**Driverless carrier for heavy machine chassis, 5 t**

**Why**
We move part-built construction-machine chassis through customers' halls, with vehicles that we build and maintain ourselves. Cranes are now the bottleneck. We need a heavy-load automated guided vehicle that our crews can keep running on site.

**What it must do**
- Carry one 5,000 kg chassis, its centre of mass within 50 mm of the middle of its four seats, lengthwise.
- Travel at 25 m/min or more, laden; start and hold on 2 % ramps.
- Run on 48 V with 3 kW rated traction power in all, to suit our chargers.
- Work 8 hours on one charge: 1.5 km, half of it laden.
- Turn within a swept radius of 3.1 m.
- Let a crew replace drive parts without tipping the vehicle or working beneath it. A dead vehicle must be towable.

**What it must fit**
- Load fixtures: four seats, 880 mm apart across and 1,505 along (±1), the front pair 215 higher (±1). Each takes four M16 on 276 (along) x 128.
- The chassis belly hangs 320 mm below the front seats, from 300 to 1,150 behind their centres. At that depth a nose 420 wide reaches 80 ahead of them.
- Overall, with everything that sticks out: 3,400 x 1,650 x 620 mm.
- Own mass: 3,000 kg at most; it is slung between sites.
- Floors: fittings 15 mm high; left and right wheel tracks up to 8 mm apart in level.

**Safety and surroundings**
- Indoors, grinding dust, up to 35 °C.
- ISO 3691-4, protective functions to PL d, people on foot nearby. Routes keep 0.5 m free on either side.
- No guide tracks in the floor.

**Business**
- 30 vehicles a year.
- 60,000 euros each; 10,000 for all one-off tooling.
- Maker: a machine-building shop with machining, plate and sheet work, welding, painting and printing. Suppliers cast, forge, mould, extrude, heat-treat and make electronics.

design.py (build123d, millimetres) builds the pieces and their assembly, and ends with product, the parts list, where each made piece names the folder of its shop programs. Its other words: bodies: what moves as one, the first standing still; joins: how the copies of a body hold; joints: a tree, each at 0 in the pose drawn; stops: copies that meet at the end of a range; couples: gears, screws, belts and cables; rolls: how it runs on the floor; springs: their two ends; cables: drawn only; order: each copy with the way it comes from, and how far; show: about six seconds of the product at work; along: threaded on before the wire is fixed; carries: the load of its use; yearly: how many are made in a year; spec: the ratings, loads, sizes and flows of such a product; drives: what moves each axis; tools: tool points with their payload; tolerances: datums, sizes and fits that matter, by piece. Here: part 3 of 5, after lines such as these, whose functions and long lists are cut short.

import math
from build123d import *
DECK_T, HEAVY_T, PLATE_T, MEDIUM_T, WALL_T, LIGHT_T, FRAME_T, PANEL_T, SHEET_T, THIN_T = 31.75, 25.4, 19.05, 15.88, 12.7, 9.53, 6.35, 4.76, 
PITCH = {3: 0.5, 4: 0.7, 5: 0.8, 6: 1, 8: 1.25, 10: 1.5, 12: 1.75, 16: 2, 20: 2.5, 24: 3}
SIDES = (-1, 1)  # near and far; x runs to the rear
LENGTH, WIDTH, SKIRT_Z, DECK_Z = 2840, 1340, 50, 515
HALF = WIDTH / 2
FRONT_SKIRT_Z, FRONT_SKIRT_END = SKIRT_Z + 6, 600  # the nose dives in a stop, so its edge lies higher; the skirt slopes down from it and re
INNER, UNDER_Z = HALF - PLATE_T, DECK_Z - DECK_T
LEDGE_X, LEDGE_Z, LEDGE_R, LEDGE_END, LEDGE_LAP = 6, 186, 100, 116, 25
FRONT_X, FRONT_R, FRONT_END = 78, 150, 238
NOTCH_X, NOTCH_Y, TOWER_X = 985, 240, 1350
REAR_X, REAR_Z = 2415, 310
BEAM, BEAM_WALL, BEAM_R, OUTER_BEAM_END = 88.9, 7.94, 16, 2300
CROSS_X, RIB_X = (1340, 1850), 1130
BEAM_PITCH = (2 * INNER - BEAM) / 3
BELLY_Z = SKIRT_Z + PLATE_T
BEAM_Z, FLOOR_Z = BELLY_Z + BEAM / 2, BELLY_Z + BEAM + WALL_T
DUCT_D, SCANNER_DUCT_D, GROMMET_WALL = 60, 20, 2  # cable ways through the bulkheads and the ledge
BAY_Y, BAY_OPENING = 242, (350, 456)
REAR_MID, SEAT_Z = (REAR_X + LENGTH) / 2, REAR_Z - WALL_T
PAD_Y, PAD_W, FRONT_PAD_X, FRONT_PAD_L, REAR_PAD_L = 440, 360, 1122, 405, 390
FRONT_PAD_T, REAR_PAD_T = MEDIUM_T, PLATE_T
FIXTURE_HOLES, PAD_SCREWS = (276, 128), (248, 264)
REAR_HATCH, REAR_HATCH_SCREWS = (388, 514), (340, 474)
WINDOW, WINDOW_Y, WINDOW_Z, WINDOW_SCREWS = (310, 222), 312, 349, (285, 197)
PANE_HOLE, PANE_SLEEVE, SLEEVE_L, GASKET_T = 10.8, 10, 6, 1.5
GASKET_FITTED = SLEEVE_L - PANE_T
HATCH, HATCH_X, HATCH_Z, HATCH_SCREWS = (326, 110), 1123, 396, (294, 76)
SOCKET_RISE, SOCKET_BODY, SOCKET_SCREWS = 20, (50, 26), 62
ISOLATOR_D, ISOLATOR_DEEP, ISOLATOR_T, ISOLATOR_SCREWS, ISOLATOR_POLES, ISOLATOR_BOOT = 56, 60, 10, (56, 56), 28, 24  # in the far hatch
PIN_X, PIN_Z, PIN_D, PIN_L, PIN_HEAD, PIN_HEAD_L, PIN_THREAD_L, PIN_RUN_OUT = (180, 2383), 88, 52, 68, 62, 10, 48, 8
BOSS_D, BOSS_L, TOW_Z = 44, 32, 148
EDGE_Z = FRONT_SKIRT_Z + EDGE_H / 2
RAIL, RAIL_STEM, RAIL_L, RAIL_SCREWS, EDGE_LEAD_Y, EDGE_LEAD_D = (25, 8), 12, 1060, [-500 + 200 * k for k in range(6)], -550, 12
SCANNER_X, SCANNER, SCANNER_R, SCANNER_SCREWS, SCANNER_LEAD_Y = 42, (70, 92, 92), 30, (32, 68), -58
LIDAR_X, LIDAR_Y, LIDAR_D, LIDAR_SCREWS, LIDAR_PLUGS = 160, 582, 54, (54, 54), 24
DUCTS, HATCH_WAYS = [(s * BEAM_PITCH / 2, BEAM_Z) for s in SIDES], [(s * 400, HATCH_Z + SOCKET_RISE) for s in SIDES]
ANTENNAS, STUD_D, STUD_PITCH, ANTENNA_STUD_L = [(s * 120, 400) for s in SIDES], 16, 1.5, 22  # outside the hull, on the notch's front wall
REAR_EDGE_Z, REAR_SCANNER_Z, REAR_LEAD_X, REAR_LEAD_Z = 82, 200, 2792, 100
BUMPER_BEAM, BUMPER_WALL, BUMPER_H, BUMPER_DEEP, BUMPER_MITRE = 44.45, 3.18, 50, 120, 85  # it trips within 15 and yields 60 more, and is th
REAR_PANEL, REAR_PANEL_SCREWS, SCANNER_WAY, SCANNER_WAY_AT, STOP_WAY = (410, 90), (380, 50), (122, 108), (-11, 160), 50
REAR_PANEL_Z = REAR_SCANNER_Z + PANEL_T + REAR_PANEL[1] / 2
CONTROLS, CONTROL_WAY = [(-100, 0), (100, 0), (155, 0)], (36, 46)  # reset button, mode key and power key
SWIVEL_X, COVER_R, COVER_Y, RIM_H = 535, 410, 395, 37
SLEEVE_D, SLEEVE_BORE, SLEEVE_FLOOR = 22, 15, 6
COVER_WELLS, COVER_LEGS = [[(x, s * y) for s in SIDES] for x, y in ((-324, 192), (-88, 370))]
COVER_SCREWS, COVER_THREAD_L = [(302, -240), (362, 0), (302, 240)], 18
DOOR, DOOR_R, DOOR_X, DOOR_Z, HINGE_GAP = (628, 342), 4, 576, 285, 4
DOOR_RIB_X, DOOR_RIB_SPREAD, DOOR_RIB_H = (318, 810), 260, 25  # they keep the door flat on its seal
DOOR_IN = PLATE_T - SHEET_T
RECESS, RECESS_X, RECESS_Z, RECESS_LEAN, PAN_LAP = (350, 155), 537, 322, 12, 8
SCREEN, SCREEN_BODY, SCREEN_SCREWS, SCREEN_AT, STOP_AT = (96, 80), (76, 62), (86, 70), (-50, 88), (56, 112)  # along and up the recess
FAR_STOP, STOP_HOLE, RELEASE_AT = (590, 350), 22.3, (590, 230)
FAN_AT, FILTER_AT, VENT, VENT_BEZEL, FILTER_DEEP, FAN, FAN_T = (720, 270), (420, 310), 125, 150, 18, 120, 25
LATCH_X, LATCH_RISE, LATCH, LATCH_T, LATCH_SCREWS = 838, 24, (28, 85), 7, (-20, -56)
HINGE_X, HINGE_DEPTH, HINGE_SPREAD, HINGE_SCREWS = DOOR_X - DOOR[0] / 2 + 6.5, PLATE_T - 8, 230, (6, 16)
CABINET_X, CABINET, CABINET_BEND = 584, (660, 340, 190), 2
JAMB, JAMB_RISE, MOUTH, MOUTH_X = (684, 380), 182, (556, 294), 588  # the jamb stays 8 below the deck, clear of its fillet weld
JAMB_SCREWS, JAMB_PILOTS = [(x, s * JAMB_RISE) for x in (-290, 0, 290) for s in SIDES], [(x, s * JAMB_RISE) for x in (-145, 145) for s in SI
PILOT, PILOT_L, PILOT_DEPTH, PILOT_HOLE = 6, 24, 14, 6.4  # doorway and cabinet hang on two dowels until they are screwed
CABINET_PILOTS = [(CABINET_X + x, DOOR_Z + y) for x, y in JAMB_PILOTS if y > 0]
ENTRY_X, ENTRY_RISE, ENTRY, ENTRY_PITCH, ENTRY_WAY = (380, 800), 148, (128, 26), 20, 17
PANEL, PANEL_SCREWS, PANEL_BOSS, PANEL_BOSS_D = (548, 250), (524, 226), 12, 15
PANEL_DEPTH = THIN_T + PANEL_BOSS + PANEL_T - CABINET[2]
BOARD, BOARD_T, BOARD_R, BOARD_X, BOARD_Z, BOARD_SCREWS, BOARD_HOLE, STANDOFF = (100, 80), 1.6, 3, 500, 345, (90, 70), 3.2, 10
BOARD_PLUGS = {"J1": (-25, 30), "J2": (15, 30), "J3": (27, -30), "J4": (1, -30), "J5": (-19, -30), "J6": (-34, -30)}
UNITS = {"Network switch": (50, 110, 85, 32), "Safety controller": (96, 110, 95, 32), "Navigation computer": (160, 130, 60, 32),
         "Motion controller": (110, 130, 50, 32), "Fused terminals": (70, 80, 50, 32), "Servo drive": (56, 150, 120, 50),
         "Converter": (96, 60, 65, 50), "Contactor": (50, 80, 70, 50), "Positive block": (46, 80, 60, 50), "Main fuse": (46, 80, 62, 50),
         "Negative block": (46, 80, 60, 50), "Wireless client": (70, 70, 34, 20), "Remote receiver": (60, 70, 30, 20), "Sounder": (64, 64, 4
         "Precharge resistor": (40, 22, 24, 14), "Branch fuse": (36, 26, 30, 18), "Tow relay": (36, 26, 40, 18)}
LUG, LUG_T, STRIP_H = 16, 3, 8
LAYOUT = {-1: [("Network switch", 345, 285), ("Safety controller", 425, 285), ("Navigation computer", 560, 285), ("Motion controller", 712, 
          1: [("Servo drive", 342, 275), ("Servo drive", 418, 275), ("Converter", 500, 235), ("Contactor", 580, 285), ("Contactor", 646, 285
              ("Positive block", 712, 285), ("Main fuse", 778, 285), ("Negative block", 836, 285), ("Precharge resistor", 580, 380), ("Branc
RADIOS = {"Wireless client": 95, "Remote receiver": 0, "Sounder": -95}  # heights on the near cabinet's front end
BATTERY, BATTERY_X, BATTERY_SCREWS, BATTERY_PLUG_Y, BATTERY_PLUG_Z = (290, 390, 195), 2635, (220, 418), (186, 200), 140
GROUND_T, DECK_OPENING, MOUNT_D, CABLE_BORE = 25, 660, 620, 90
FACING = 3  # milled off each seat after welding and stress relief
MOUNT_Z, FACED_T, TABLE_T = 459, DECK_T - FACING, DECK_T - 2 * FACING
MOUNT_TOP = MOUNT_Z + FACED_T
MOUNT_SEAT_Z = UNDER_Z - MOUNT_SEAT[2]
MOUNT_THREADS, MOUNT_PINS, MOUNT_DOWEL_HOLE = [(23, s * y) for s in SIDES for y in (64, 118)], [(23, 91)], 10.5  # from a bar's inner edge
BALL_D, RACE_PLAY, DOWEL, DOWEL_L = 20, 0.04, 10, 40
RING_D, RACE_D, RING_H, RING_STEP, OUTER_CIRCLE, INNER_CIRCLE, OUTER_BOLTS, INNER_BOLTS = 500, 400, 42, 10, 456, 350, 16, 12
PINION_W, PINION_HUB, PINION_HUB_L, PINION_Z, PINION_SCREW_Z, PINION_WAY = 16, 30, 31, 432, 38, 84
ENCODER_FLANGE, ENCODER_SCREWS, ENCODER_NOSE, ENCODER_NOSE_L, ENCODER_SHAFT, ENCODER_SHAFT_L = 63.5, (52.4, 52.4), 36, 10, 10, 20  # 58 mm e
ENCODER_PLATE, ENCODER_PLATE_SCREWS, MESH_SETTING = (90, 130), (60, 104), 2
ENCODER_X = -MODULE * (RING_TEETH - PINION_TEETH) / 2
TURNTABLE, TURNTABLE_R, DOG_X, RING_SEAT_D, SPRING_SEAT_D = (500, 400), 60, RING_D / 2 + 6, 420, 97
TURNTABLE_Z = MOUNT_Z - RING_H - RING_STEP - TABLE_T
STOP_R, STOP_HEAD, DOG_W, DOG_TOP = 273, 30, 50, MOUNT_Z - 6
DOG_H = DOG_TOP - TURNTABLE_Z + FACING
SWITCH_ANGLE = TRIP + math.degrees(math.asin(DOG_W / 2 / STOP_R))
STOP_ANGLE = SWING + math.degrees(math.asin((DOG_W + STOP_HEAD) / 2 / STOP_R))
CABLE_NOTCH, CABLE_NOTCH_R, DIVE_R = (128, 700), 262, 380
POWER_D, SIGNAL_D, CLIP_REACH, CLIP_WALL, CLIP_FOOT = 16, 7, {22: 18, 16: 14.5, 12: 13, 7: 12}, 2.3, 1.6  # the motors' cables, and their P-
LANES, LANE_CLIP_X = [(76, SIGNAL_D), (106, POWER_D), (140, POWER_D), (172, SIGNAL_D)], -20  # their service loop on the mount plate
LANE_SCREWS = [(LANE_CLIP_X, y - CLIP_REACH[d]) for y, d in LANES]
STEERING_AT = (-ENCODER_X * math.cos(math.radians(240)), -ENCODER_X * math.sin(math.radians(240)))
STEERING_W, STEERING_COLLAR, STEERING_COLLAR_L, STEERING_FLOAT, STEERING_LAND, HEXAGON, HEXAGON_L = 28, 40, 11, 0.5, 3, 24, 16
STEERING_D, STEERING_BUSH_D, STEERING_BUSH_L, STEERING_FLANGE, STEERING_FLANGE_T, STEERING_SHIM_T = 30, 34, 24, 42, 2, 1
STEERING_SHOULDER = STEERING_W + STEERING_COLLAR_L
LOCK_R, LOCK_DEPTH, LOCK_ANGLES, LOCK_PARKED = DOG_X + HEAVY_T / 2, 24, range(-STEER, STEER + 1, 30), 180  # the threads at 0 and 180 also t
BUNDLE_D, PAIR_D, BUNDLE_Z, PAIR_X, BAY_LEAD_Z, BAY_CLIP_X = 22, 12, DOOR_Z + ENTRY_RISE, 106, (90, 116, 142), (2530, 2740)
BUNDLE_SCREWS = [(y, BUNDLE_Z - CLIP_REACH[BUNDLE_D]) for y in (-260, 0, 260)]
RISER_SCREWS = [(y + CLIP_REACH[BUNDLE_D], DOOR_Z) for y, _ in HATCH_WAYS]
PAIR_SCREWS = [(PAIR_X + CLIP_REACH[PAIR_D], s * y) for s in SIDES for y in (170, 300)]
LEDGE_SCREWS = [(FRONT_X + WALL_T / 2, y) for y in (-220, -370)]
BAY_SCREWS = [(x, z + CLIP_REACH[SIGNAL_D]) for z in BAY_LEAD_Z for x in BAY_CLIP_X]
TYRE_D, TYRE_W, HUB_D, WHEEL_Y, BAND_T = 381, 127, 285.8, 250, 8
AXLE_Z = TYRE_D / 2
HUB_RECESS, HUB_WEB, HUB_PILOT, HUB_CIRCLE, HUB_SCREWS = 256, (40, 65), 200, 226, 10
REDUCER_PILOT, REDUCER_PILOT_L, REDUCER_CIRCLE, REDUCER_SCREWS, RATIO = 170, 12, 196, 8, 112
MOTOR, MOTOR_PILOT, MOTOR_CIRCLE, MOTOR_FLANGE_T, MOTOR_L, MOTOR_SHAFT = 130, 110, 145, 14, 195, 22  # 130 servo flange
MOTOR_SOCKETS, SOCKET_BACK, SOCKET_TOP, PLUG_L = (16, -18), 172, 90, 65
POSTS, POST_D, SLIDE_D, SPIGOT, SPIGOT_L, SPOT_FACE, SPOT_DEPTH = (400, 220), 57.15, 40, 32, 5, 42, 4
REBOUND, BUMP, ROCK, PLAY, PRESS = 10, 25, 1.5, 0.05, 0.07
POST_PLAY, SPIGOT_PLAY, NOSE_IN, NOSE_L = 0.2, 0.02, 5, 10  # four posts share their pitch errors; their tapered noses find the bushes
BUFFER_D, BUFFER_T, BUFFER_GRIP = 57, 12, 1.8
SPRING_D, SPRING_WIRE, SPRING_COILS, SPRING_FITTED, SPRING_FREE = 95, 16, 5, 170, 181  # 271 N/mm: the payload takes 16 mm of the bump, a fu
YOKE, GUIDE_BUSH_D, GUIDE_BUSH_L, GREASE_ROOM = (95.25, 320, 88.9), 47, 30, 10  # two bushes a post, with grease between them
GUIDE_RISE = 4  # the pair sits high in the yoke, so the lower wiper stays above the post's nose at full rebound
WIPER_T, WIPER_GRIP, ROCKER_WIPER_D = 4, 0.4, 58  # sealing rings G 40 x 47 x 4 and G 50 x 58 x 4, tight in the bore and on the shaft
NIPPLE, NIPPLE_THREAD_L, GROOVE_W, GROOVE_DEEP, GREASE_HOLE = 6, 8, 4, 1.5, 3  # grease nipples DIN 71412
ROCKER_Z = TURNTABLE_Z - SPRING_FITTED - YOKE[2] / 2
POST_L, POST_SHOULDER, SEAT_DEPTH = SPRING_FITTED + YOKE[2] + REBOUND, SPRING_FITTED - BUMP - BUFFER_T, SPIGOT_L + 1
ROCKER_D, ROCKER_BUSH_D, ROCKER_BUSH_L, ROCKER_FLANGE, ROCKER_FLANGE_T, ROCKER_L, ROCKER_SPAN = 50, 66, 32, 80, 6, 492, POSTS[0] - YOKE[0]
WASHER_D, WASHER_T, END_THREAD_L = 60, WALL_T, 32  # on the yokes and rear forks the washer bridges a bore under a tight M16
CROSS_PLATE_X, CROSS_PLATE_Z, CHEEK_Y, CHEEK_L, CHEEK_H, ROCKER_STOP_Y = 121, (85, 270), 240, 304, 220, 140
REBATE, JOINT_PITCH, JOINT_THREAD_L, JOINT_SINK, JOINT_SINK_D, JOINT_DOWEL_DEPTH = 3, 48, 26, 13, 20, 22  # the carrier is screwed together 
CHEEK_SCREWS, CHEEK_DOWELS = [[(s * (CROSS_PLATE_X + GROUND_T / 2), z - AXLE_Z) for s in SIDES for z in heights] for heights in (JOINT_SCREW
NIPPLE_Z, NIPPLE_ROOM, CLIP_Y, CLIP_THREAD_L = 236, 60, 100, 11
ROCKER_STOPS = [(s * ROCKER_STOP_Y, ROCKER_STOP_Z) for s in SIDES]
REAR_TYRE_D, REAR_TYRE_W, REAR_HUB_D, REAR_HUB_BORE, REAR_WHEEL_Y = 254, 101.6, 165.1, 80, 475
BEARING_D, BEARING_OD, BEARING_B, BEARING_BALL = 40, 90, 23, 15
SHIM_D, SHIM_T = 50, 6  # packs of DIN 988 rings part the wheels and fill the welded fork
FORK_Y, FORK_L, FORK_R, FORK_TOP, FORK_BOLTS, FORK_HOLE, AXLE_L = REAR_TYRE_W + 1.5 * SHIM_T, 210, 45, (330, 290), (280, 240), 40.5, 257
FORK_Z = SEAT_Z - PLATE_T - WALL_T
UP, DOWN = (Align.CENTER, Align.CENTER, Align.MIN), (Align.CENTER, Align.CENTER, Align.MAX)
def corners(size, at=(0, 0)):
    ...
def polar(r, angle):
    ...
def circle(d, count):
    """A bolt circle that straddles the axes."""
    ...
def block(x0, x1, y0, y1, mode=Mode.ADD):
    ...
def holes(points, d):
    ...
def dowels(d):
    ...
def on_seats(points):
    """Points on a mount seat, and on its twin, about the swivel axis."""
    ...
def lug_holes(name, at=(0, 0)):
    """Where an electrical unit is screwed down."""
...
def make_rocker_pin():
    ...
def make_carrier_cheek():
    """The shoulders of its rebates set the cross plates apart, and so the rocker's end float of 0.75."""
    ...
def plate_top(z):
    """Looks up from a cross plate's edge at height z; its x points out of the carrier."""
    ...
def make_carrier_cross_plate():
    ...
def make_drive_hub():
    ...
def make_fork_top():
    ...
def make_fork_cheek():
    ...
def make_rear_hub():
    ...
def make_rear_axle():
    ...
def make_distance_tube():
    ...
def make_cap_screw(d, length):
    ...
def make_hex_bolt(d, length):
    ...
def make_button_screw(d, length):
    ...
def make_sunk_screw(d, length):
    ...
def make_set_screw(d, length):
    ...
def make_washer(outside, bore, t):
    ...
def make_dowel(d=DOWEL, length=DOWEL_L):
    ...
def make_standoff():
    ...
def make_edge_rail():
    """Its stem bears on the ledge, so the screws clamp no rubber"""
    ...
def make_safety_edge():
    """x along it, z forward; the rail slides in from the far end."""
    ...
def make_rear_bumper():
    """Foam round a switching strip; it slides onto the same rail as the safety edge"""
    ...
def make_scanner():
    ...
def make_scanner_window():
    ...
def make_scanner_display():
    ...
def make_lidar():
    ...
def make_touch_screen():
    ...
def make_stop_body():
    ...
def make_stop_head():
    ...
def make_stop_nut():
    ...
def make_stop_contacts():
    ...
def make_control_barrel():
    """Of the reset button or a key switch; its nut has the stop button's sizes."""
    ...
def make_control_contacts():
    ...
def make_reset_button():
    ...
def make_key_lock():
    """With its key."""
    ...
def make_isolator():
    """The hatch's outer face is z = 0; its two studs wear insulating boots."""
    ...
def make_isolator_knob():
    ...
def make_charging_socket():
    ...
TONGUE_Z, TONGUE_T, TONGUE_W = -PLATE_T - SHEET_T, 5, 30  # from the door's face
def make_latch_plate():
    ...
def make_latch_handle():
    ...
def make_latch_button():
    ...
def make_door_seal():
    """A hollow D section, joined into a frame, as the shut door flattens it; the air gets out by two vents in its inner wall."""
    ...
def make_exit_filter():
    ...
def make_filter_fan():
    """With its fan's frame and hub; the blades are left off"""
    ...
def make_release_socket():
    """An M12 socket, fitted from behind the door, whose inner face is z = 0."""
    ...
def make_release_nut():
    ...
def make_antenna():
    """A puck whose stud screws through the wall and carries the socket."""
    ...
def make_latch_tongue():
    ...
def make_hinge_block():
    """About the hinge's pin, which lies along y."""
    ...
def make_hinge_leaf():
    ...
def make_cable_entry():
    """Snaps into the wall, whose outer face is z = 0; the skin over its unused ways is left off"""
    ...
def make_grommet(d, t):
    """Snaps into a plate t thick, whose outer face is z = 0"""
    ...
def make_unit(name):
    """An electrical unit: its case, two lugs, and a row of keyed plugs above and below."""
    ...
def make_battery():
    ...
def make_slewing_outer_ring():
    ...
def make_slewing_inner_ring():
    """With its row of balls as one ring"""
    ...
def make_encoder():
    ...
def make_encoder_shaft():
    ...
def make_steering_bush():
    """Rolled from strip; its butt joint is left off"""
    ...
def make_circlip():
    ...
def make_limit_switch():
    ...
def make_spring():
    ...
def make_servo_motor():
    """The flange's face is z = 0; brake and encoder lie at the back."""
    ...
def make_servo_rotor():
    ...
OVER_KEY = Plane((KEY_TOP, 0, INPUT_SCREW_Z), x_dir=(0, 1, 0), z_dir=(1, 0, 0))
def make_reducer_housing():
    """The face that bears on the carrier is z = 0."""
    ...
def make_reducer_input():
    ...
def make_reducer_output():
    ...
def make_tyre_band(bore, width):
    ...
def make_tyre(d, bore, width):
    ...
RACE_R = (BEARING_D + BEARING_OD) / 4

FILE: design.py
def make_bearing_outer_ring():
    """With its two seals."""
    with BuildPart() as ring:
        with BuildSketch(Plane.XZ) as section:
            block(RACE_R + 4.5, BEARING_OD / 2, 0, BEARING_B)
            fillet(section.vertices().group_by(Axis.X)[-1], 1.5)
            for z in (1, BEARING_B - 2):
                block(RACE_R - 4.4, RACE_R + 4.5, z, z + 1)
            holes([(RACE_R, BEARING_B / 2)], BEARING_BALL + RACE_PLAY)
        revolve(axis=Axis.Z)
    return ring.part


def make_bearing_inner_ring():
    """With its row of balls as one ring"""
    with BuildPart() as ring:
        with BuildSketch(Plane.XZ) as section:
            block(BEARING_D / 2, RACE_R - 4.5, 0, BEARING_B)
            fillet(section.vertices().group_by(Axis.X)[0], 1.5)
        revolve(axis=Axis.Z)
        with Locations((0, 0, BEARING_B / 2)):
            Torus(RACE_R, BEARING_BALL / 2)
    return ring.part


def make_wiper(shaft, outside):
    """Its lip points to +z, so old grease gets out and no grit in."""
    r, lip = (outside + WIPER_GRIP) / 2, (shaft - WIPER_GRIP) / 2
    with BuildPart() as wiper:
        with BuildSketch(Plane.XZ):
            Polygon((r, 0), (r, WIPER_T), (r - 1, WIPER_T), (r - 1, 1.2), (lip + 1.8, 1.2), (lip + 0.8, WIPER_T - 0.4), (lip, WIPER_T - 0.8), (lip + 1, 0), align=None)
        revolve(axis=Axis.Z)
    return wiper.part


def make_bump_buffer():
    return tube(BUFFER_D, SLIDE_D - POST_PLAY - BUFFER_GRIP, BUFFER_T)


def make_grease_nipple(angled=False):
    """DIN 71412 A, or C with its head toward +x."""
    flats, high = (9, 12.5) if angled else (7, 3)
    head = Plane((flats / 2, 0, 8), z_dir=(1, 0, 0)) if angled else Plane.XY.offset(high)
    with BuildPart() as nipple:
        Cylinder(NIPPLE / 2, 5.5, align=DOWN)
        with BuildSketch():
            RegularPolygon(flats / 2, 6, major_radius=False, rotation=30)
        extrude(amount=high)
        with Locations(head):
            Cylinder(2.45, 3.8, align=UP)
        with Locations(head.offset(3.8)):
            Cone(3.25, 1.6, 3.7, align=UP)
    return nipple.part


def make_clip(d):
    """A P-clip about its screw; band and lining are drawn in one"""
    reach, r = CLIP_REACH[d], d / 2 + CLIP_WALL
    with BuildPart() as clip:
        with BuildSketch(Plane.XZ):
            block(-reach, 6, 0, CLIP_FOOT)
            with Locations((-reach, r)):
                Circle(r)
                Circle(d / 2, mode=Mode.SUBTRACT)
        extrude(amount=6, both=True)
        Hole(5.3 / 2)
    return clip.part


# Places
def along(y, x=0, z=0):
    """A plate that stands along the vehicle, its thickness toward -y."""
    return Location(Plane((x, y, z), x_dir=(1, 0, 0), z_dir=(0, -1, 0)))


def across(x, y=0, z=0, way=1):
    """A plate that stands across the vehicle, y up, its thickness toward the rear (way 1) or the front."""
    return Location(Plane((x, y, z), x_dir=(0, way, 0), z_dir=(way, 0, 0)))


def outward(side, x, z, y):
    """y up and z outward, y from the middle on that side."""
    return Location(Plane((x, side * y, z), x_dir=(-side, 0, 0), z_dir=(0, side, 0)))


def lying(side, x, z, y):
    """x to the rear and z outward: on the far side the same piece lies upside down."""
    return Location(Plane((x, side * y, z), x_dir=(1, 0, 0), z_dir=(0, side, 0)))


def spread(frames, points=((0, 0),), z=0, over=False):
    """Each point of a pattern on each frame; over: turned end for end."""
    return [f * Pos(x, y, z) * Rot(180 * over, 0, 0) for f in frames for x, y in points]


def clips(screws, out, toward):
    """P-clips on a wall that faces out, each with its screw on that side of the cable."""
    return [Location(Plane(at, x_dir=toward, z_dir=out)) for at in screws]


def copies(piece, places):
    return [place * piece for place in places]


UNIT = [Pos(SWIVEL_X, 0, 0)]
COVER, MOUNT, TABLE = spread(UNIT, z=DECK_Z), spread(UNIT, z=MOUNT_Z), spread(UNIT, z=TURNTABLE_Z)
WINDOWS = [across(FRONT_X + WALL_T - FRAME_T, s * WINDOW_Y, WINDOW_Z, -1) for s in SIDES]
HATCHES = [outward(s, HATCH_X, HATCH_Z, INNER + MEDIUM_T) for s in SIDES]
SOCKET = spread(HATCHES[:1], [(0, SOCKET_RISE)], SHEET_T)
PINS = [outward(s, x, PIN_Z, HALF) for s in SIDES for x in PIN_X]
TOW, EDGES = [across(LEDGE_X, 0, TOW_Z, -1)], [across(LEDGE_X, 0, EDGE_Z, -1), across(LENGTH + BUMPER_BEAM, 0, REAR_EDGE_Z)]
RAIL_POINTS, TAIL = [(y, 0) for y in RAIL_SCREWS], [across(LENGTH, 0, REAR_PANEL_Z)]
RESET, *KEYS = spread(TAIL, CONTROLS, PANEL_T)
ISOLATORS = spread(HATCHES[1:], z=SHEET_T)
SCANNERS = [Pos(SCANNER_X, 0, LEDGE_Z) * SCANNER_FOOT, Location((LENGTH, 0, REAR_SCANNER_Z), (0, 180, 0))]
LIDARS = [Pos(LIDAR_X, s * LIDAR_Y, UNDER_Z) for s in SIDES]
FRONT_PADS, REAR_PADS = [Pos(FRONT_PAD_X, s * PAD_Y, DECK_Z) for s in SIDES], [Pos(REAR_MID, s * PAD_Y, SEAT_Z) for s in SIDES]
LID, PACK = [Pos(REAR_MID, 0, SEAT_Z)], [Pos(BATTERY_X, 0, BELLY_Z)]
CABINETS = [lying(s, CABINET_X, DOOR_Z, INNER) for s in SIDES]
PANELS = [outward(s, MOUTH_X, DOOR_Z, INNER + PANEL_DEPTH) for s in SIDES]
END_Y = INNER - SHEET_T - END[1] / 2
ENDS = [Location(Plane((CABINET_X + w * (CABINET[0] / 2 - THIN_T), s * END_Y, DOOR_Z), x_dir=(0, 0, 1), z_dir=(w, 0, 0))) for s in SIDES for w in SIDES]
FITTED = [(name, outward(s, x, z, INNER + PANEL_DEPTH)) for s in SIDES for name, x, z in LAYOUT[s]] + [(name, ENDS[0] * Pos(z, 0, THIN_T)) for name, z in RADIOS.items()]
BOARDS = [outward(1, BOARD_X, BOARD_Z, INNER + PANEL_DEPTH)]
DOORS = [outward(s, DOOR_X, DOOR_Z, INNER + DOOR_IN) for s in SIDES]
RIB_Y = INNER + DOOR_IN - DOOR_RIB_H / 2
HINGES = [lying(s, HINGE_X, DOOR_Z + t * HINGE_SPREAD / 2, INNER + HINGE_DEPTH) for s in SIDES for t in SIDES]
LATCHES = [outward(s, LATCH_X, DOOR_Z + LATCH_RISE, HALF) for s in SIDES]
TONGUES = [lying(s, LATCH_X, DOOR_Z + LATCH_RISE, HALF + TONGUE_Z) for s in SIDES]
PAN = outward(-1, RECESS_X, RECESS_Z - PAN_H / 2, INNER + DOOR_IN)
SCREENS = [PAN * Location(PAN_FACE) * Pos(SCREEN_AT)]
STOPS = [PAN * Location(PAN_FACE) * Pos(STOP_AT), outward(1, *FAR_STOP, HALF), TAIL[0] * Pos(Z=PANEL_T)]
RELEASE = outward(1, *RELEASE_AT, HALF - SHEET_T)
MOUNT_SEATS = [Location((SWIVEL_X + x, 0, MOUNT_SEAT_Z), (0, 0, turn)) for (x, _), turn in zip(on_seats([(0, 0)]), (180, 0))]
ENCODER_SEAT, STEERING = spread(MOUNT, [(ENCODER_X, 0)], FACED_T), spread(MOUNT, [STEERING_AT], FACED_T)
ENCODERS = spread(ENCODER_SEAT, z=FRAME_T)
YOKES = [Location((SWIVEL_X + s * POSTS[0] / 2, 0, ROCKER_Z), (0, 0, 90 + 90 * s)) for s in SIDES]
GUIDES = [guide * Rot(turn, 0, 0) for guide in spread(UNIT, corners(POSTS), ROCKER_Z + GUIDE_RISE) for turn in (0, 180)]
CROSS_PLATES = [across(SWIVEL_X + s * CROSS_PLATE_X, 0, ROCKER_Z, s) for s in SIDES]
LANE_CLIPS = [place * Rot(Z=-90) for place in spread(MOUNT, LANE_SCREWS, FACED_T)]

CLIPS = {d: spread([plate * Location(plate_top(CROSS_PLATE_Z[1])) for plate in CROSS_PLATES], [(0, s * CLIP_Y)]) + [place for place, lane in zip(LANE_CLIPS, LANES) if lane[1] == d]
         for d, s in ((POWER_D, -1), (SIGNAL_D, 1))}
BUNDLE_CLIPS = [clip for screws, toward in ((BUNDLE_SCREWS, (0, 0, -1)), (RISER_SCREWS, (0, 1, 0))) for clip in clips([(NOTCH_X - PLATE_T, y, z) for y, z in screws], (-1, 0, 0), toward)]
PAIR_CLIPS = clips([(x, y, UNDER_Z) for x, y in PAIR_SCREWS], (0, 0, -1), (1, 0, 0))
LEAD_CLIPS = (clips([(x, y, LEDGE_Z - LIGHT_T) for x, y in LEDGE_SCREWS], (0, 0, -1), (1, 0, 0)) + clips([(x, -BAY_Y, z) for x, z in BAY_SCREWS], (0, 1, 0), (0, 0, 1))
              + clips([(x, BAY_Y, z) for x, z in BAY_SCREWS[-2:]], (0, -1, 0), (0, 0, 1)))
CHEEKS = [outward(s, SWIVEL_X, AXLE_Z, CHEEK_Y) for s in SIDES]
MOTORS, WHEELS = spread(CHEEKS, z=-REDUCER_PILOT_L), spread(CHEEKS, z=WHEEL_Y - CHEEK_Y)
FORKS = [Pos(REAR_MID, s * REAR_WHEEL_Y, FORK_Z) for s in SIDES]
AXLES = [outward(s, REAR_MID, REAR_TYRE_D / 2, REAR_WHEEL_Y) for s in SIDES]
AXLE_ENDS = [axle * Rot(0, turn, 0) for axle in AXLES for turn in (0, 180)]
REAR_HUBS = spread(AXLE_ENDS, z=SHIM_T / 2)
BEARINGS = [hub * Pos(Z=z) for hub in REAR_HUBS for z in (0, REAR_TYRE_W - BEARING_B)]
SHAFT_ENDS = [*spread(TABLE, corners(POSTS), -POST_L, True), *[across(SWIVEL_X + s * (POSTS[0] + YOKE[0]) / 2, 0, ROCKER_Z, s) for s in SIDES], *spread(AXLE_ENDS, z=FORK_Y + PLATE_T)]


def fitted(name):
    return copies(make_unit(name), [place for unit, place in FITTED if unit == name])


if __name__ == "__main__":
    assembly = Compound(children=[
        along(-INNER) * make_near_side_plate(),  # Near side plate-1
        along(HALF) * make_far_side_plate(),  # Far side plate-1
        Pos(Z=UNDER_Z) * make_deck(),  # Deck-1
        *copies(make_mount_seat(), MOUNT_SEATS),  # Mount seat
        Pos(Z=LEDGE_Z) * make_front_wall(),  # Front wall-1
        Pos(Z=FRONT_SKIRT_Z) * make_ledge_front(),  # Ledge front-1
        Pos(Z=LEDGE_Z - LIGHT_T) * make_ledge_top(),  # Ledge top-1
        *copies(make_pocket_floor(), [LIDARS[0] * Rot(X=180), LIDARS[1] * Pos(Z=-WALL_T)]),  # Pocket floor
        across(NOTCH_X - PLATE_T) * make_front_bulkhead(),  # Front bulkhead-1
        across(REAR_X) * make_rear_bulkhead(),  # Rear bulkhead-1
        across(LENGTH - MEDIUM_T) * make_rear_wall(),  # Rear wall-1
        across(LENGTH, 0, REAR_EDGE_Z) * make_bumper_beam(),  # Bumper beam-1
        *copies(make_notch_wall(), [outward(s, (NOTCH_X + TOWER_X - PLATE_T) / 2, (FLOOR_Z + UNDER_Z) / 2, NOTCH_Y) for s in SIDES]),  # Notch wall
        *copies(make_tower_wall(), [across(TOWER_X - PLATE_T, s * (INNER + NOTCH_Y) / 2, (FLOOR_Z + UNDER_Z) / 2) for s in SIDES]),  # Tower wall
        *copies(make_tower_rib(), [across(RIB_X - s * PLATE_T / 2, s * (NOTCH_Y + PLATE_T), FLOOR_Z, s) for s in SIDES]),  # Tower rib
        *copies(make_bay_wall(), [along(-BAY_Y), along(BAY_Y + PLATE_T)]),  # Bay wall
        *copies(make_edge_strip(), [Pos(REAR_MID, s * (INNER + PAD_Y + PAD_W / 2 + 1) / 2, SEAT_Z) for s in SIDES]),  # Edge strip
        Pos(Z=SKIRT_Z) * make_belly(),  # Belly-1
        *copies(make_inner_beam(), [Pos(NOTCH_X, s * BEAM_PITCH / 2, BEAM_Z) for s in SIDES]),  # Inner beam
        *copies(make_outer_beam(), [Pos(NOTCH_X, s * 1.5 * BEAM_PITCH, BEAM_Z) for s in SIDES]),  # Outer beam
        *copies(make_cross_member(), [Location((x, (k - 1.5) * BEAM_PITCH + BEAM / 2, BEAM_Z), (0, 0, 90)) for x in CROSS_X for k in range(3)]),  # Cross member
        Location() * make_well_floor(),  # Well floor-1
        Pos(REAR_MID, 0, SEAT_Z - PLATE_T) * make_rear_seat(),  # Rear seat-1
        *copies(make_boss(), spread(PINS, z=-PLATE_T, over=True) + spread(TOW, z=-LIGHT_T, over=True)),  # Boss
        *copies(make_window_frame(), spread(WINDOWS, z=-FRAME_T)),  # Window frame
        *copies(make_hatch_frame(), spread(HATCHES, z=-MEDIUM_T)),  # Hatch frame
        Location() * make_well_liner(),  # Well liner-1
        *copies(make_front_pad(), FRONT_PADS),  # Front pad
        *copies(make_rear_pad(), REAR_PADS),  # Rear pad
        *copies(make_sunk_screw(10, 35), spread(FRONT_PADS, corners(PAD_SCREWS), FRONT_PAD_T) + spread(REAR_PADS, corners(PAD_SCREWS), REAR_PAD_T)),  # Pad screw
        *copies(make_rear_hatch(), LID),  # Rear hatch
        *copies(make_sunk_screw(6, 16), spread(LID, corners(REAR_HATCH_SCREWS), FRAME_T)),  # Rear hatch screw
        *copies(make_window_gasket(), WINDOWS),  # Window gasket
        *copies(make_window(), spread(WINDOWS, z=GASKET_FITTED)),  # Window
        *copies(make_washer(PANE_SLEEVE, 6.4, SLEEVE_L), spread(WINDOWS, corners(WINDOW_SCREWS))),  # Window sleeve
        *copies(make_washer(18, 6.4, 1.6), spread(WINDOWS, corners(WINDOW_SCREWS), SLEEVE_L)),  # Window washer
        *copies(make_button_screw(6, 16), spread(WINDOWS, corners(WINDOW_SCREWS), SLEEVE_L + 1.6)),  # Window screw
        HATCHES[0] * make_charging_hatch(),  # Charging hatch-1
        HATCHES[1] * make_isolator_hatch(),  # Isolator hatch-1
        *copies(make_isolator(), ISOLATORS),  # Isolator
        *copies(make_isolator_knob(), ISOLATORS),  # Isolator knob
        *copies(make_cap_screw(4, 10), spread(HATCHES[1:], corners(ISOLATOR_SCREWS), 0, True)),  # Isolator screw
        *copies(make_washer(20, 10.5, 2), spread(HATCHES, corners(HATCH_SCREWS), SHEET_T)),  # Hatch washer
        *copies(make_button_screw(10, 16), spread(HATCHES, corners(HATCH_SCREWS), SHEET_T + 2)),  # Hatch screw
        *copies(make_charging_socket(), SOCKET),  # Charging socket
        *copies(make_cap_screw(3, 8), spread(SOCKET, [(s * SOCKET_SCREWS / 2, 0) for s in SIDES], -SHEET_T, True)),  # Socket screw
        *copies(make_side_pin(), PINS),  # Side pin
        EDGES[0] * make_safety_edge(),  # Safety edge-1
        EDGES[1] * make_rear_bumper(),  # Rear bumper-1
        *copies(make_edge_rail(), EDGES),  # Edge rail
        *copies(make_cap_screw(6, 20), spread(EDGES[:1], RAIL_POINTS, -LIGHT_T, True)),  # Rail screw
        *copies(make_cap_screw(6, 70), spread(EDGES[1:], RAIL_POINTS, -BUMPER_BEAM - MEDIUM_T, True)),  # Rear rail screw
        *copies(make_scanner(), SCANNERS),  # Safety scanner
        *copies(make_scanner_window(), SCANNERS),  # Scanner window
        *copies(make_scanner_display(), SCANNERS),  # Scanner display
        Pos(SCANNER_X, 0, LEDGE_Z) * make_scanner_wedge(),  # Scanner wedge-1
        *copies(make_sunk_screw(5, 20), [SCANNERS[0] * Location(head, (180, 0, 0)) for head in SCANNER_HEADS]),  # Scanner screw
        *copies(make_cap_screw(5, 12), spread(SCANNERS[1:], corners(SCANNER_SCREWS), -PANEL_T, True)),  # Rear scanner screw
        *copies(make_rear_panel(), TAIL),  # Rear panel
        Pos(LENGTH, 0, REAR_SCANNER_Z) * make_scanner_shelf(),  # Scanner shelf-1
        *copies(make_cap_screw(6, 16), spread(TAIL, corners(REAR_PANEL_SCREWS), PANEL_T)),  # Rear panel screw
        outward(1, REAR_LEAD_X, REAR_LEAD_Z, BAY_Y) * make_grommet(SCANNER_DUCT_D, PLATE_T),  # Bay grommet-1
        *copies(make_antenna(), spread([across(NOTCH_X)], ANTENNAS)),  # Antenna
        Pos(SCANNER_X, SCANNER_LEAD_Y, LEDGE_Z - LIGHT_T) * make_grommet(SCANNER_DUCT_D, LIGHT_T),  # Scanner grommet-1
        *copies(make_grommet(DUCT_D, PLATE_T), spread([across(NOTCH_X - PLATE_T)], DUCTS + HATCH_WAYS)),  # Front grommet
        *copies(make_grommet(DUCT_D, MEDIUM_T), spread([across(REAR_X)], DUCTS, MEDIUM_T, True)),  # Rear grommet
        *copies(make_grommet(CABLE_BORE, FACED_T), spread(MOUNT, z=FACED_T, over=True) + spread(TABLE, z=TABLE_T, over=True)),  # Swivel grommet
        *copies(make_lidar(), LIDARS),  # Navigation lidar
        *copies(make_cap_screw(4, 12), spread(LIDARS, corners(LIDAR_SCREWS), 5)),  # Lidar screw
        *copies(make_cover_top(), COVER),  # Cover top
        *copies(make_cover_front_rim(), COVER),  # Cover front rim
        *copies(make_cover_ear(), spread(COVER, z=RIM_H, over=True) + COVER),  # Cover ear
        *copies(make_cover_cheek(), [along(y, SWIVEL_X, DECK_Z) for y in (SHEET_T - COVER_Y, COVER_Y)]),  # Cover cheek
        *copies(make_cover_rear_rim(), COVER),  # Cover rear rim
        *copies(make_cover_sleeve(), spread(COVER, COVER_WELLS)),  # Cover sleeve
        *copies(make_cover_leg(), spread(MOUNT, COVER_LEGS, FACED_T)),  # Cover leg
        *copies(make_cap_screw(8, 50), spread(COVER, COVER_LEGS, SLEEVE_FLOOR)),  # Cover side screw
        *copies(make_cap_screw(8, 20), spread(COVER, COVER_WELLS, SLEEVE_FLOOR)),  # Cover front screw
        *copies(make_button_screw(8, 20), spread(COVER, COVER_SCREWS, FRAME_T + SHEET_T)),  # Cover rear screw
        *copies(make_cabinet_shell(), CABINETS),  # Cabinet shell
        ENDS[0] * Pos(Z=THIN_T - PANEL_T) * make_radio_end(),  # Radio end-1
        *copies(make_cabinet_end(), ENDS[1:]),  # Cabinet end
        *copies(make_cabinet_jamb(), spread(CABINETS, z=-SHEET_T)),  # Cabinet jamb
        *copies(make_dowel(PILOT, PILOT_L), [outward(s, x, z, INNER - PILOT_L / 2) for s in SIDES for x, z in CABINET_PILOTS]),  # Cabinet dowel
        *copies(make_cap_screw(6, 16), spread(CABINETS, JAMB_SCREWS, -SHEET_T - THIN_T, True)),  # Cabinet screw
        *copies(make_seal_collar(), spread(CABINETS, [(MOUTH_X - CABINET_X, 0)])),  # Seal collar
        *copies(make_door_seal(), spread(CABINETS, [(MOUTH_X - CABINET_X, 0)], LIGHT_T)),  # Door seal
        *copies(make_cable_entry(), spread(CABINETS, [(x - CABINET_X, s * ENTRY_RISE) for x in ENTRY_X for s in SIDES], -CABINET[2])),  # Cable entry
        *copies(make_panel_boss(), spread(PANELS, corners(PANEL_SCREWS), -PANEL_T - PANEL_BOSS)),  # Panel boss
        PANELS[0] * Pos(Z=-PANEL_T) * make_control_panel(),  # Control panel-1
        PANELS[1] * Pos(Z=-PANEL_T) * make_power_panel(),  # Power panel-1
        *copies(make_cap_screw(6, 12), spread(PANELS, corners(PANEL_SCREWS))),  # Panel screw
        *fitted("Network switch"),  # Network switch
        *fitted("Safety controller"),  # Safety controller
        *fitted("Navigation computer"),  # Navigation computer
        *fitted("Motion controller"),  # Motion controller
        *fitted("Fused terminals"),  # Fused terminals
        *fitted("Servo drive"),  # Servo drive
        *fitted("Converter"),  # Converter
        *fitted("Contactor"),  # Contactor
        *fitted("Positive block"),  # Positive block
        *fitted("Main fuse"),  # Main fuse
        *fitted("Negative block"),  # Negative block
        *fitted("Precharge resistor"),  # Precharge resistor
        *fitted("Branch fuse"),  # Branch fuse
        *fitted("Tow relay"),  # Tow relay
        *fitted("Wireless client"),  # Wireless client
        *fitted("Remote receiver"),  # Remote receiver
        *fitted("Sounder"),  # Sounder
        *copies(make_cap_screw(4, 8), [p for name, place in FITTED for p in spread([place], lug_holes(name), LUG_T)]),  # Unit screw
        *copies(make_standoff(), spread(BOARDS, corners(BOARD_SCREWS))),  # Standoff
        *copies(make_output_board(), spread(BOARDS, z=STANDOFF)),  # Output board
        *copies(make_cap_screw(3, 6), spread(BOARDS, corners(BOARD_SCREWS), STANDOFF + BOARD_T)),  # Board screw
        DOORS[0] * make_near_door(),  # Near door-1
        DOORS[1] * make_far_door(),  # Far door-1
        *copies(make_door_rib(), [Pos(0, s * RIB_Y, DOOR_Z + (t * DOOR_RIB_SPREAD - SHEET_T) / 2) for s in SIDES for t in SIDES]),  # Door rib
        *copies(make_latch_rib(), [across(DOOR_RIB_X[1], s * RIB_Y, DOOR_Z) * Rot(Z=90) for s in SIDES]),  # Latch rib
        PAN * make_recess_pan(),  # Recess pan-1
        *copies(make_recess_cheek(), [PAN * Location(Plane.YZ.offset(x)) for x in (-RECESS[0] / 2 - THIN_T, RECESS[0] / 2)]),  # Recess cheek
        *copies(make_touch_screen(), SCREENS),  # Touch screen
        *copies(make_cap_screw(3, 8), spread(SCREENS, corners(SCREEN_SCREWS), -THIN_T, True)),  # Screen screw
        *copies(make_stop_body(), STOPS),  # Stop button body
        *copies(make_stop_head(), STOPS),  # Stop button head
        *copies(make_stop_nut(), [stop * Pos(Z=-t) for stop, t in zip(STOPS, (THIN_T, SHEET_T, PANEL_T))]),  # Stop button nut
        *copies(make_stop_contacts(), STOPS),  # Stop button contacts
        RESET * make_control_barrel(),  # Reset barrel-1
        RESET * make_reset_button(),  # Reset button-1
        RESET * Pos(Z=-PANEL_T) * make_stop_nut(),  # Reset nut-1
        RESET * make_control_contacts(),  # Reset contacts-1
        *copies(make_control_barrel(), KEYS),  # Key switch barrel
        *copies(make_key_lock(), KEYS),  # Key switch lock
        *copies(make_stop_nut(), spread(KEYS, z=-PANEL_T)),  # Key switch nut
        *copies(make_control_contacts(), KEYS),  # Key switch contacts
        outward(1, *FAN_AT, HALF) * make_filter_fan(),  # Filter fan-1
        outward(1, *FILTER_AT, HALF) * make_exit_filter(),  # Exit filter-1
        RELEASE * make_release_socket(),  # Brake release socket-1
        RELEASE * Pos(Z=SHEET_T) * make_release_nut(),  # Release socket nut-1
        *copies(make_hinge_block(), HINGES),  # Hinge block
        *copies(make_hinge_leaf(), HINGES),  # Hinge leaf
        *copies(make_cap_screw(4, 8), spread(CABINETS, hinge_screws(), -SHEET_T, True)),  # Hinge screw
        *copies(make_latch_plate(), LATCHES),  # Latch plate
        *copies(make_latch_handle(), LATCHES),  # Latch handle
        *copies(make_latch_button(), LATCHES),  # Latch button
        *copies(make_latch_tongue(), TONGUES),  # Latch tongue
        *copies(make_washer(10, 5.3, 1), spread(TONGUES, z=-TONGUE_T, over=True)),  # Tongue washer
        *copies(make_cap_screw(5, 10), spread(TONGUES, z=-TONGUE_T - 1, over=True)),  # Tongue screw
        *copies(make_cap_screw(3, 8), spread(LATCHES, [(0, y) for y in LATCH_SCREWS], -SHEET_T, True)),  # Latch screw
        *copies(make_battery(), PACK),  # Battery
        *copies(make_cap_screw(8, 20), spread(PACK, corners(BATTERY_SCREWS), 6)),  # Battery screw
        *copies(make_mount_plate(), MOUNT),  # Mount plate
        *copies(make_hex_bolt(16, 55), spread(MOUNT, on_seats(MOUNT_THREADS), FACED_T)),  # Mount bolt
        *copies(make_slewing_outer_ring(), spread(MOUNT, z=-RING_H)),  # Slewing outer ring
        *copies(make_slewing_inner_ring(), spread(TABLE, z=TABLE_T)),  # Slewing inner ring
        *copies(make_hex_bolt(16, 55), spread(MOUNT, circle(OUTER_CIRCLE, OUTER_BOLTS), FACED_T)),  # Outer ring bolt
        *copies(make_hex_bolt(16, 55), spread(TABLE, circle(INNER_CIRCLE, INNER_BOLTS), -FACING, True)),  # Inner ring bolt
        *copies(make_dowel(), spread(MOUNT, dowels(OUTER_CIRCLE), TABLE_T, True) + spread(TABLE, dowels(INNER_CIRCLE)) + spread(MOUNT, on_seats(MOUNT_PINS), -DOWEL_L / 2)),  # Dowel
        *copies(make_cap_screw(20, 25), spread(MOUNT, [polar(STOP_R, s * STOP_ANGLE) for s in SIDES], 0, True)),  # Swivel stop bolt
        *copies(make_limit_switch(), spread(MOUNT, [polar(STOP_R, s * SWITCH_ANGLE) for s in SIDES], FACED_T)),  # Limit switch
        *copies(make_steering_pinion(), spread(MOUNT, [STEERING_AT], -STEERING_FLOAT - STEERING_SHOULDER)),  # Steering pinion
        *copies(make_steering_bush(), STEERING),  # Steering bush
        *copies(make_washer(STEERING_FLANGE, STEERING_D, STEERING_SHIM_T), spread(STEERING, z=STEERING_FLANGE_T)),  # Steering shim
        *copies(make_circlip(), spread(STEERING, z=STEERING_FLANGE_T + STEERING_SHIM_T)),  # Steering circlip
        *copies(make_hex_bolt(16, 55), spread(MOUNT, [polar(LOCK_R, LOCK_PARKED)], FACED_T)),  # Tow lock bolt
        *copies(make_encoder_plate(), ENCODER_SEAT),  # Encoder plate
        *copies(make_washer(12, 6.4, 1.6), spread(ENCODERS, corners(ENCODER_PLATE_SCREWS))),  # Encoder plate washer
        *copies(make_cap_screw(6, 16), spread(ENCODERS, corners(ENCODER_PLATE_SCREWS), 1.6)),  # Encoder plate screw
        *copies(make_encoder(), ENCODERS),  # Swivel encoder
        *copies(make_encoder_shaft(), ENCODERS),  # Encoder shaft
        *copies(make_cap_screw(5, 12), spread(ENCODERS, corners(ENCODER_SCREWS), 6)),  # Encoder screw
        Pos(SWIVEL_X + ENCODER_X, 0, PINION_Z) * make_encoder_pinion(),  # Encoder pinion-1
        across(SWIVEL_X + ENCODER_X + ENCODER_SHAFT / 2 - 1 + 10, 0, PINION_Z + PINION_SCREW_Z) * make_set_screw(5, 10),  # Pinion set screw-1
        *copies(make_turntable(), TABLE),  # Turntable
        across(SWIVEL_X + DOG_X, 0, DOG_TOP - DOG_H / 2) * make_stop_dog(),  # Stop dog-1
        *copies(make_guide_post(), spread(TABLE, corners(POSTS))),  # Guide post
        *copies(make_hex_bolt(20, 45), spread(TABLE, corners(POSTS), TABLE_T - SPOT_DEPTH)),  # Post bolt
        *copies(make_bump_buffer(), spread(TABLE, corners(POSTS), -POST_SHOULDER - BUFFER_T)),  # Bump buffer
        *copies(make_spring(), spread(TABLE, corners(POSTS), -SPRING_FITTED)),  # Spring
        *copies(make_yoke(), YOKES),  # Yoke
        *copies(make_guide_bush(), spread(GUIDES, z=GREASE_ROOM / 2)),  # Guide bush
        *copies(make_wiper(SLIDE_D - POST_PLAY, GUIDE_BUSH_D), spread(GUIDES, z=GREASE_ROOM / 2 + GUIDE_BUSH_L)),  # Guide wiper
        *copies(make_grease_nipple(), [yoke * Location(end) for yoke in YOKES for end in YOKE_ENDS]),  # Guide nipple
        across(SWIVEL_X, 0, ROCKER_Z) * make_rocker_pin(),  # Rocker pin-1
        *copies(make_end_washer(), SHAFT_ENDS),  # End washer

        *copies(make_hex_bolt(16, 35), spread(SHAFT_ENDS, z=WASHER_T)),  # End bolt
        *copies(make_carrier_cheek(), spread(CHEEKS, z=-GROUND_T)),  # Carrier cheek
        *copies(make_carrier_cross_plate(), CROSS_PLATES),  # Carrier cross plate
        *copies(make_cap_screw(12, 30), spread(CHEEKS, CHEEK_SCREWS, -JOINT_SINK)),  # Carrier screw
        *copies(make_dowel(), spread(CHEEKS, CHEEK_DOWELS, -DOWEL_L)),  # Carrier dowel
        *copies(make_rocker_bush(), spread(CROSS_PLATES, z=GROUND_T)),  # Rocker bush
        *copies(make_wiper(ROCKER_D - PLAY, ROCKER_WIPER_D), spread(CROSS_PLATES, z=GROUND_T - ROCKER_BUSH_L + WIPER_T + 1, over=True)),  # Rocker wiper
        *copies(make_grease_nipple(True), [plate * Location(plate_top(NIPPLE_Z)) for plate in CROSS_PLATES]),  # Rocker nipple
        *copies(make_clip(POWER_D), CLIPS[POWER_D]),  # Large clip
        *copies(make_clip(SIGNAL_D), CLIPS[SIGNAL_D]),  # Small clip
        *copies(make_cap_screw(5, 10), spread(CLIPS[POWER_D] + CLIPS[SIGNAL_D], z=CLIP_FOOT)),  # Clip screw
        *copies(make_clip(BUNDLE_D), BUNDLE_CLIPS),  # Bundle clip
        *copies(make_clip(PAIR_D), PAIR_CLIPS),  # Pair clip
        *copies(make_clip(SIGNAL_D), LEAD_CLIPS),  # Lead clip
        *copies(make_cap_screw(5, 10), spread(BUNDLE_CLIPS + PAIR_CLIPS + LEAD_CLIPS, z=CLIP_FOOT)),  # Wall clip screw
        *copies(make_cap_screw(16, 25), spread(CROSS_PLATES, ROCKER_STOPS, GROUND_T)),  # Rocker stop bolt
        *copies(make_reducer_housing(), CHEEKS),  # Reducer housing
        *copies(make_reducer_input(), CHEEKS),  # Reducer input
        *copies(make_reducer_output(), CHEEKS),  # Reducer output
        *copies(make_cap_screw(12, 45), spread(CHEEKS, circle(REDUCER_CIRCLE, REDUCER_SCREWS), -GROUND_T, True)),  # Reducer screw
        *copies(make_servo_motor(), MOTORS),  # Servo motor
        *copies(make_servo_rotor(), MOTORS),  # Servo rotor
        *copies(make_cap_screw(8, 30), spread(MOTORS, circle(MOTOR_CIRCLE, 4), -MOTOR_FLANGE_T, True)),  # Motor screw
        *copies(make_set_screw(8, 12), [cheek * Location(OVER_KEY.offset(12)) for cheek in CHEEKS]),  # Input set screw
        *copies(make_drive_hub(), WHEELS),  # Drive hub
        *copies(make_tyre_band(HUB_D, TYRE_W), WHEELS),  # Drive tyre band
        *copies(make_tyre(TYRE_D, HUB_D, TYRE_W), WHEELS),  # Drive tyre
        *copies(make_cap_screw(10, 40), spread(WHEELS, circle(HUB_CIRCLE, HUB_SCREWS), HUB_WEB[1])),  # Hub screw
        *copies(make_fork_top(), FORKS),  # Fork top
        *copies(make_fork_cheek(), spread(AXLE_ENDS, z=FORK_Y)),  # Fork cheek
        *copies(make_hex_bolt(16, 30), spread(FORKS, corners(FORK_BOLTS), 0, True)),  # Fork bolt
        *copies(make_rear_axle(), AXLES),  # Rear axle
        *copies(make_rear_hub(), REAR_HUBS),  # Rear hub
        *copies(make_tyre_band(REAR_HUB_D, REAR_TYRE_W), REAR_HUBS),  # Rear tyre band
        *copies(make_tyre(REAR_TYRE_D, REAR_HUB_D, REAR_TYRE_W), REAR_HUBS),  # Rear tyre
        *copies(make_bearing_outer_ring(), BEARINGS),  # Bearing outer ring
        *copies(make_bearing_inner_ring(), BEARINGS),  # Bearing inner ring
        *copies(make_distance_tube(), spread(REAR_HUBS, z=BEARING_B)),  # Distance tube
        *copies(make_washer(SHIM_D, BEARING_D, SHIM_T), spread(REAR_HUBS, z=REAR_TYRE_W) + spread(AXLES, z=-SHIM_T / 2)),  # Shim pack
    ])


# The product
def n(name, first=1, last=None):
    """The names of copies first to last."""
    return [f"{name}-{k}" for k in range(first, (last or first) + 1)]


def share(name, k, count):
    """The copies of the k-th of several like sets, each with count of them."""
    return n(name, (k - 1) * count + 1, k * count)


def put(names, way=None, travel=60, **more):
    return {"put": names, **({"from": list(way), "travel": travel} if way else {}), **more}


def group(name, *steps):
    return {"group": name, "steps": list(steps)}


def made(material, finish, *names):
    return {name: {"folder": name.lower().replace(" ", "_"), "material": material, "finish": finish} for name in names}


def screws(kind, *names, finish="zinc steel"):
    return {name: {"bought": kind, "finish": finish} for name in names}


def locked(kind, *names, finish="zinc steel"):
    """Screws that go in with medium-strength thread lock."""
    return screws(kind + ", thread lock", *names, finish=finish)


def bought(kind, material, finish, grams, threads=()):
    return {"bought": kind, "material": material, "finish": finish, "grams": grams, **({"threads": list(threads)} if threads else {})}


def threads(points, d, z0, z1, male=False, pitch=None):
    return [{"male": male, "d": d, "pitch": pitch or PITCH[d], "from": [x, y, z0], "to": [x, y, z1]} for x, y in points]


def lead(d, finish, *legs, bend=0):
    """A cable: each leg is a body and the corners on it, which are rounded to bend, or four diameters, where there is room."""
    bodies = [leg[0] for leg in legs for _ in leg[1:]]
    line = [Vector(p) for leg in legs for p in leg[1:]]
    ways = [(b - a).normalized() for a, b in zip(line, line[1:])]
    stations = [(bodies[0], line[0], ways[0])]
    wants = [0, *[(bend or 4 * d) * math.tan(math.radians(a.get_angle(b)) / 2) for a, b in zip(ways, ways[1:])], 0]
    shares = [(b - a).length / max((b - a).length, wants[k] + wants[k + 1]) for k, (a, b) in enumerate(zip(line, line[1:]))]
    for k in range(1, len(line) - 1):
        back = wants[k] * min(shares[k - 1], shares[k])
        stations += [(bodies[k], line[k] - ways[k - 1] * back, ways[k - 1]), (bodies[k], line[k] + ways[k] * back, ways[k])]
    stations.append((bodies[-1], line[-1], ways[-1]))
    kept = [s for s, after in zip(stations, stations[1:] + [None]) if not after or (after[1] - s[1]).length > 2]
    return {"d": d, "finish": finish, "through": [[body, [round(v, 2) for v in at], [round(v, 4) for v in way]] for body, at, way in kept]}


TOP, BOTTOM, FORE, AFT = 1, -1, 0, 1
BACK_Y, HIGH_Z = INNER - CABINET[2], MOUNT_TOP + 22
BUNDLE_X, PAIR_Z = NOTCH_X - PLATE_T - CLIP_WALL - BUNDLE_D / 2, UNDER_Z - CLIP_WALL - PAIR_D / 2
BAY_LEAD_Y, LEDGE_LEAD_X, LEDGE_LEAD_Z = BAY_Y - CLIP_WALL - SIGNAL_D / 2, LEDGE_SCREWS[0][0] - CLIP_REACH[SIGNAL_D], LEDGE_Z - LIGHT_T - CLIP_WALL - SIGNAL_D / 2


def entry(end, k):
    """x of way k of the six in a cable entry."""
    return ENTRY_X[end] + (k - 2.5) * ENTRY_PITCH


def plug(side, k, face, dx):
    """The plug of a cabinet's k-th unit, dx from its middle, on its top or bottom."""
    name, x, z = LAYOUT[side][k]
    return x + dx, side * (INNER + PANEL_DEPTH + UNITS[name][3]), z + face * (UNITS[name][1] / 2 + STRIP_H)


def front_plug(k, dz):
    """A signal plug on the front of the far cabinet's k-th unit."""
    name, x, z = LAYOUT[1][k]
    return x, INNER + PANEL_DEPTH + UNITS[name][2], z + dz


def board_plug(name):
    return tuple((BOARDS[0] * Pos(*BOARD_PLUGS[name], STANDOFF + BOARD_T)).position)


def inside(x, face, to):
    """From a cable entry at x to a plug."""
    z = DOOR_Z + face * ENTRY_RISE
    if abs(to[0] - x) < 1:
        return [(x, to[1], z), to]
    return [(x, to[1], z), (to[0], to[1], z if abs(to[0] - x) > 60 else (z + 2 * to[2]) / 3), to]


def loop(a, b, z, dy=0):
    """Between two plugs of a panel, at height z; dy lifts it over the leads that it crosses."""
    return "frame", a, (a[0], a[1] + dy, z), (b[0], b[1] + dy, z), b


def arch(a, b, depth):
    """Between two plugs that face the far door."""
    return "frame", a, (a[0], INNER + depth, a[2]), (b[0], INNER + depth, b[2]), b


def over_ring(side, k):
    """Over the slewing ring and down through the mount plate's notch to a front cable entry."""
    x = entry(FORE, k)
    y = lambda r: side * math.sqrt(r * r - (x - SWIVEL_X) ** 2)
    return [(x, y(CABLE_NOTCH_R - 50), HIGH_Z), (x, y(CABLE_NOTCH_R), HIGH_Z), (x, y(DIVE_R), DOOR_Z + ENTRY_RISE)]


def motor_lead(side, lane, k, core, drive):
    """From a motor round to its clip on the carrier; then loose up the swivel's bore and round the service loop; from the second clip, fixed, to its drive."""
    r, d = LANES[lane]
    power = d == POWER_D
    x, y, z = (MOTORS[side > 0] * Pos(MOTOR_SOCKETS[not power], SOCKET_TOP, PLUG_L - SOCKET_BACK)).position
    clip_x = SWIVEL_X + (-side if power else side) * (CROSS_PLATE_X + GROUND_T / 2 - CLIP_REACH[d])
    clip_z, lane_z, over = CROSS_PLATE_Z[1] + d / 2 + CLIP_WALL, MOUNT_TOP + d / 2 + CLIP_WALL, 0 if power else 14
    core_x, core_y, turn_y, way = SWIVEL_X + core[0], core[1], y + 56 * side, entry(FORE, k)
    return lead(d, ORANGE if power else GREEN,
                ("carrier", (x, y, z), (x, turn_y, z), (clip_x, turn_y, clip_z), (clip_x, core_y, clip_z), (core_x, core_y, clip_z + 3 * over)),
                ("frame", (core_x, core_y, HIGH_Z + over), (SWIVEL_X + 30 - 15 * lane, -r, lane_z), (SWIVEL_X + r, -r, lane_z), (SWIVEL_X + r, r, lane_z), (SWIVEL_X + LANE_CLIP_X - 10, r, lane_z),
                 (way, r, HIGH_Z), *over_ring(1, k)[1:], *inside(way, TOP, plug(1, drive, TOP, way - LAYOUT[1][drive][1]))), bend=80)
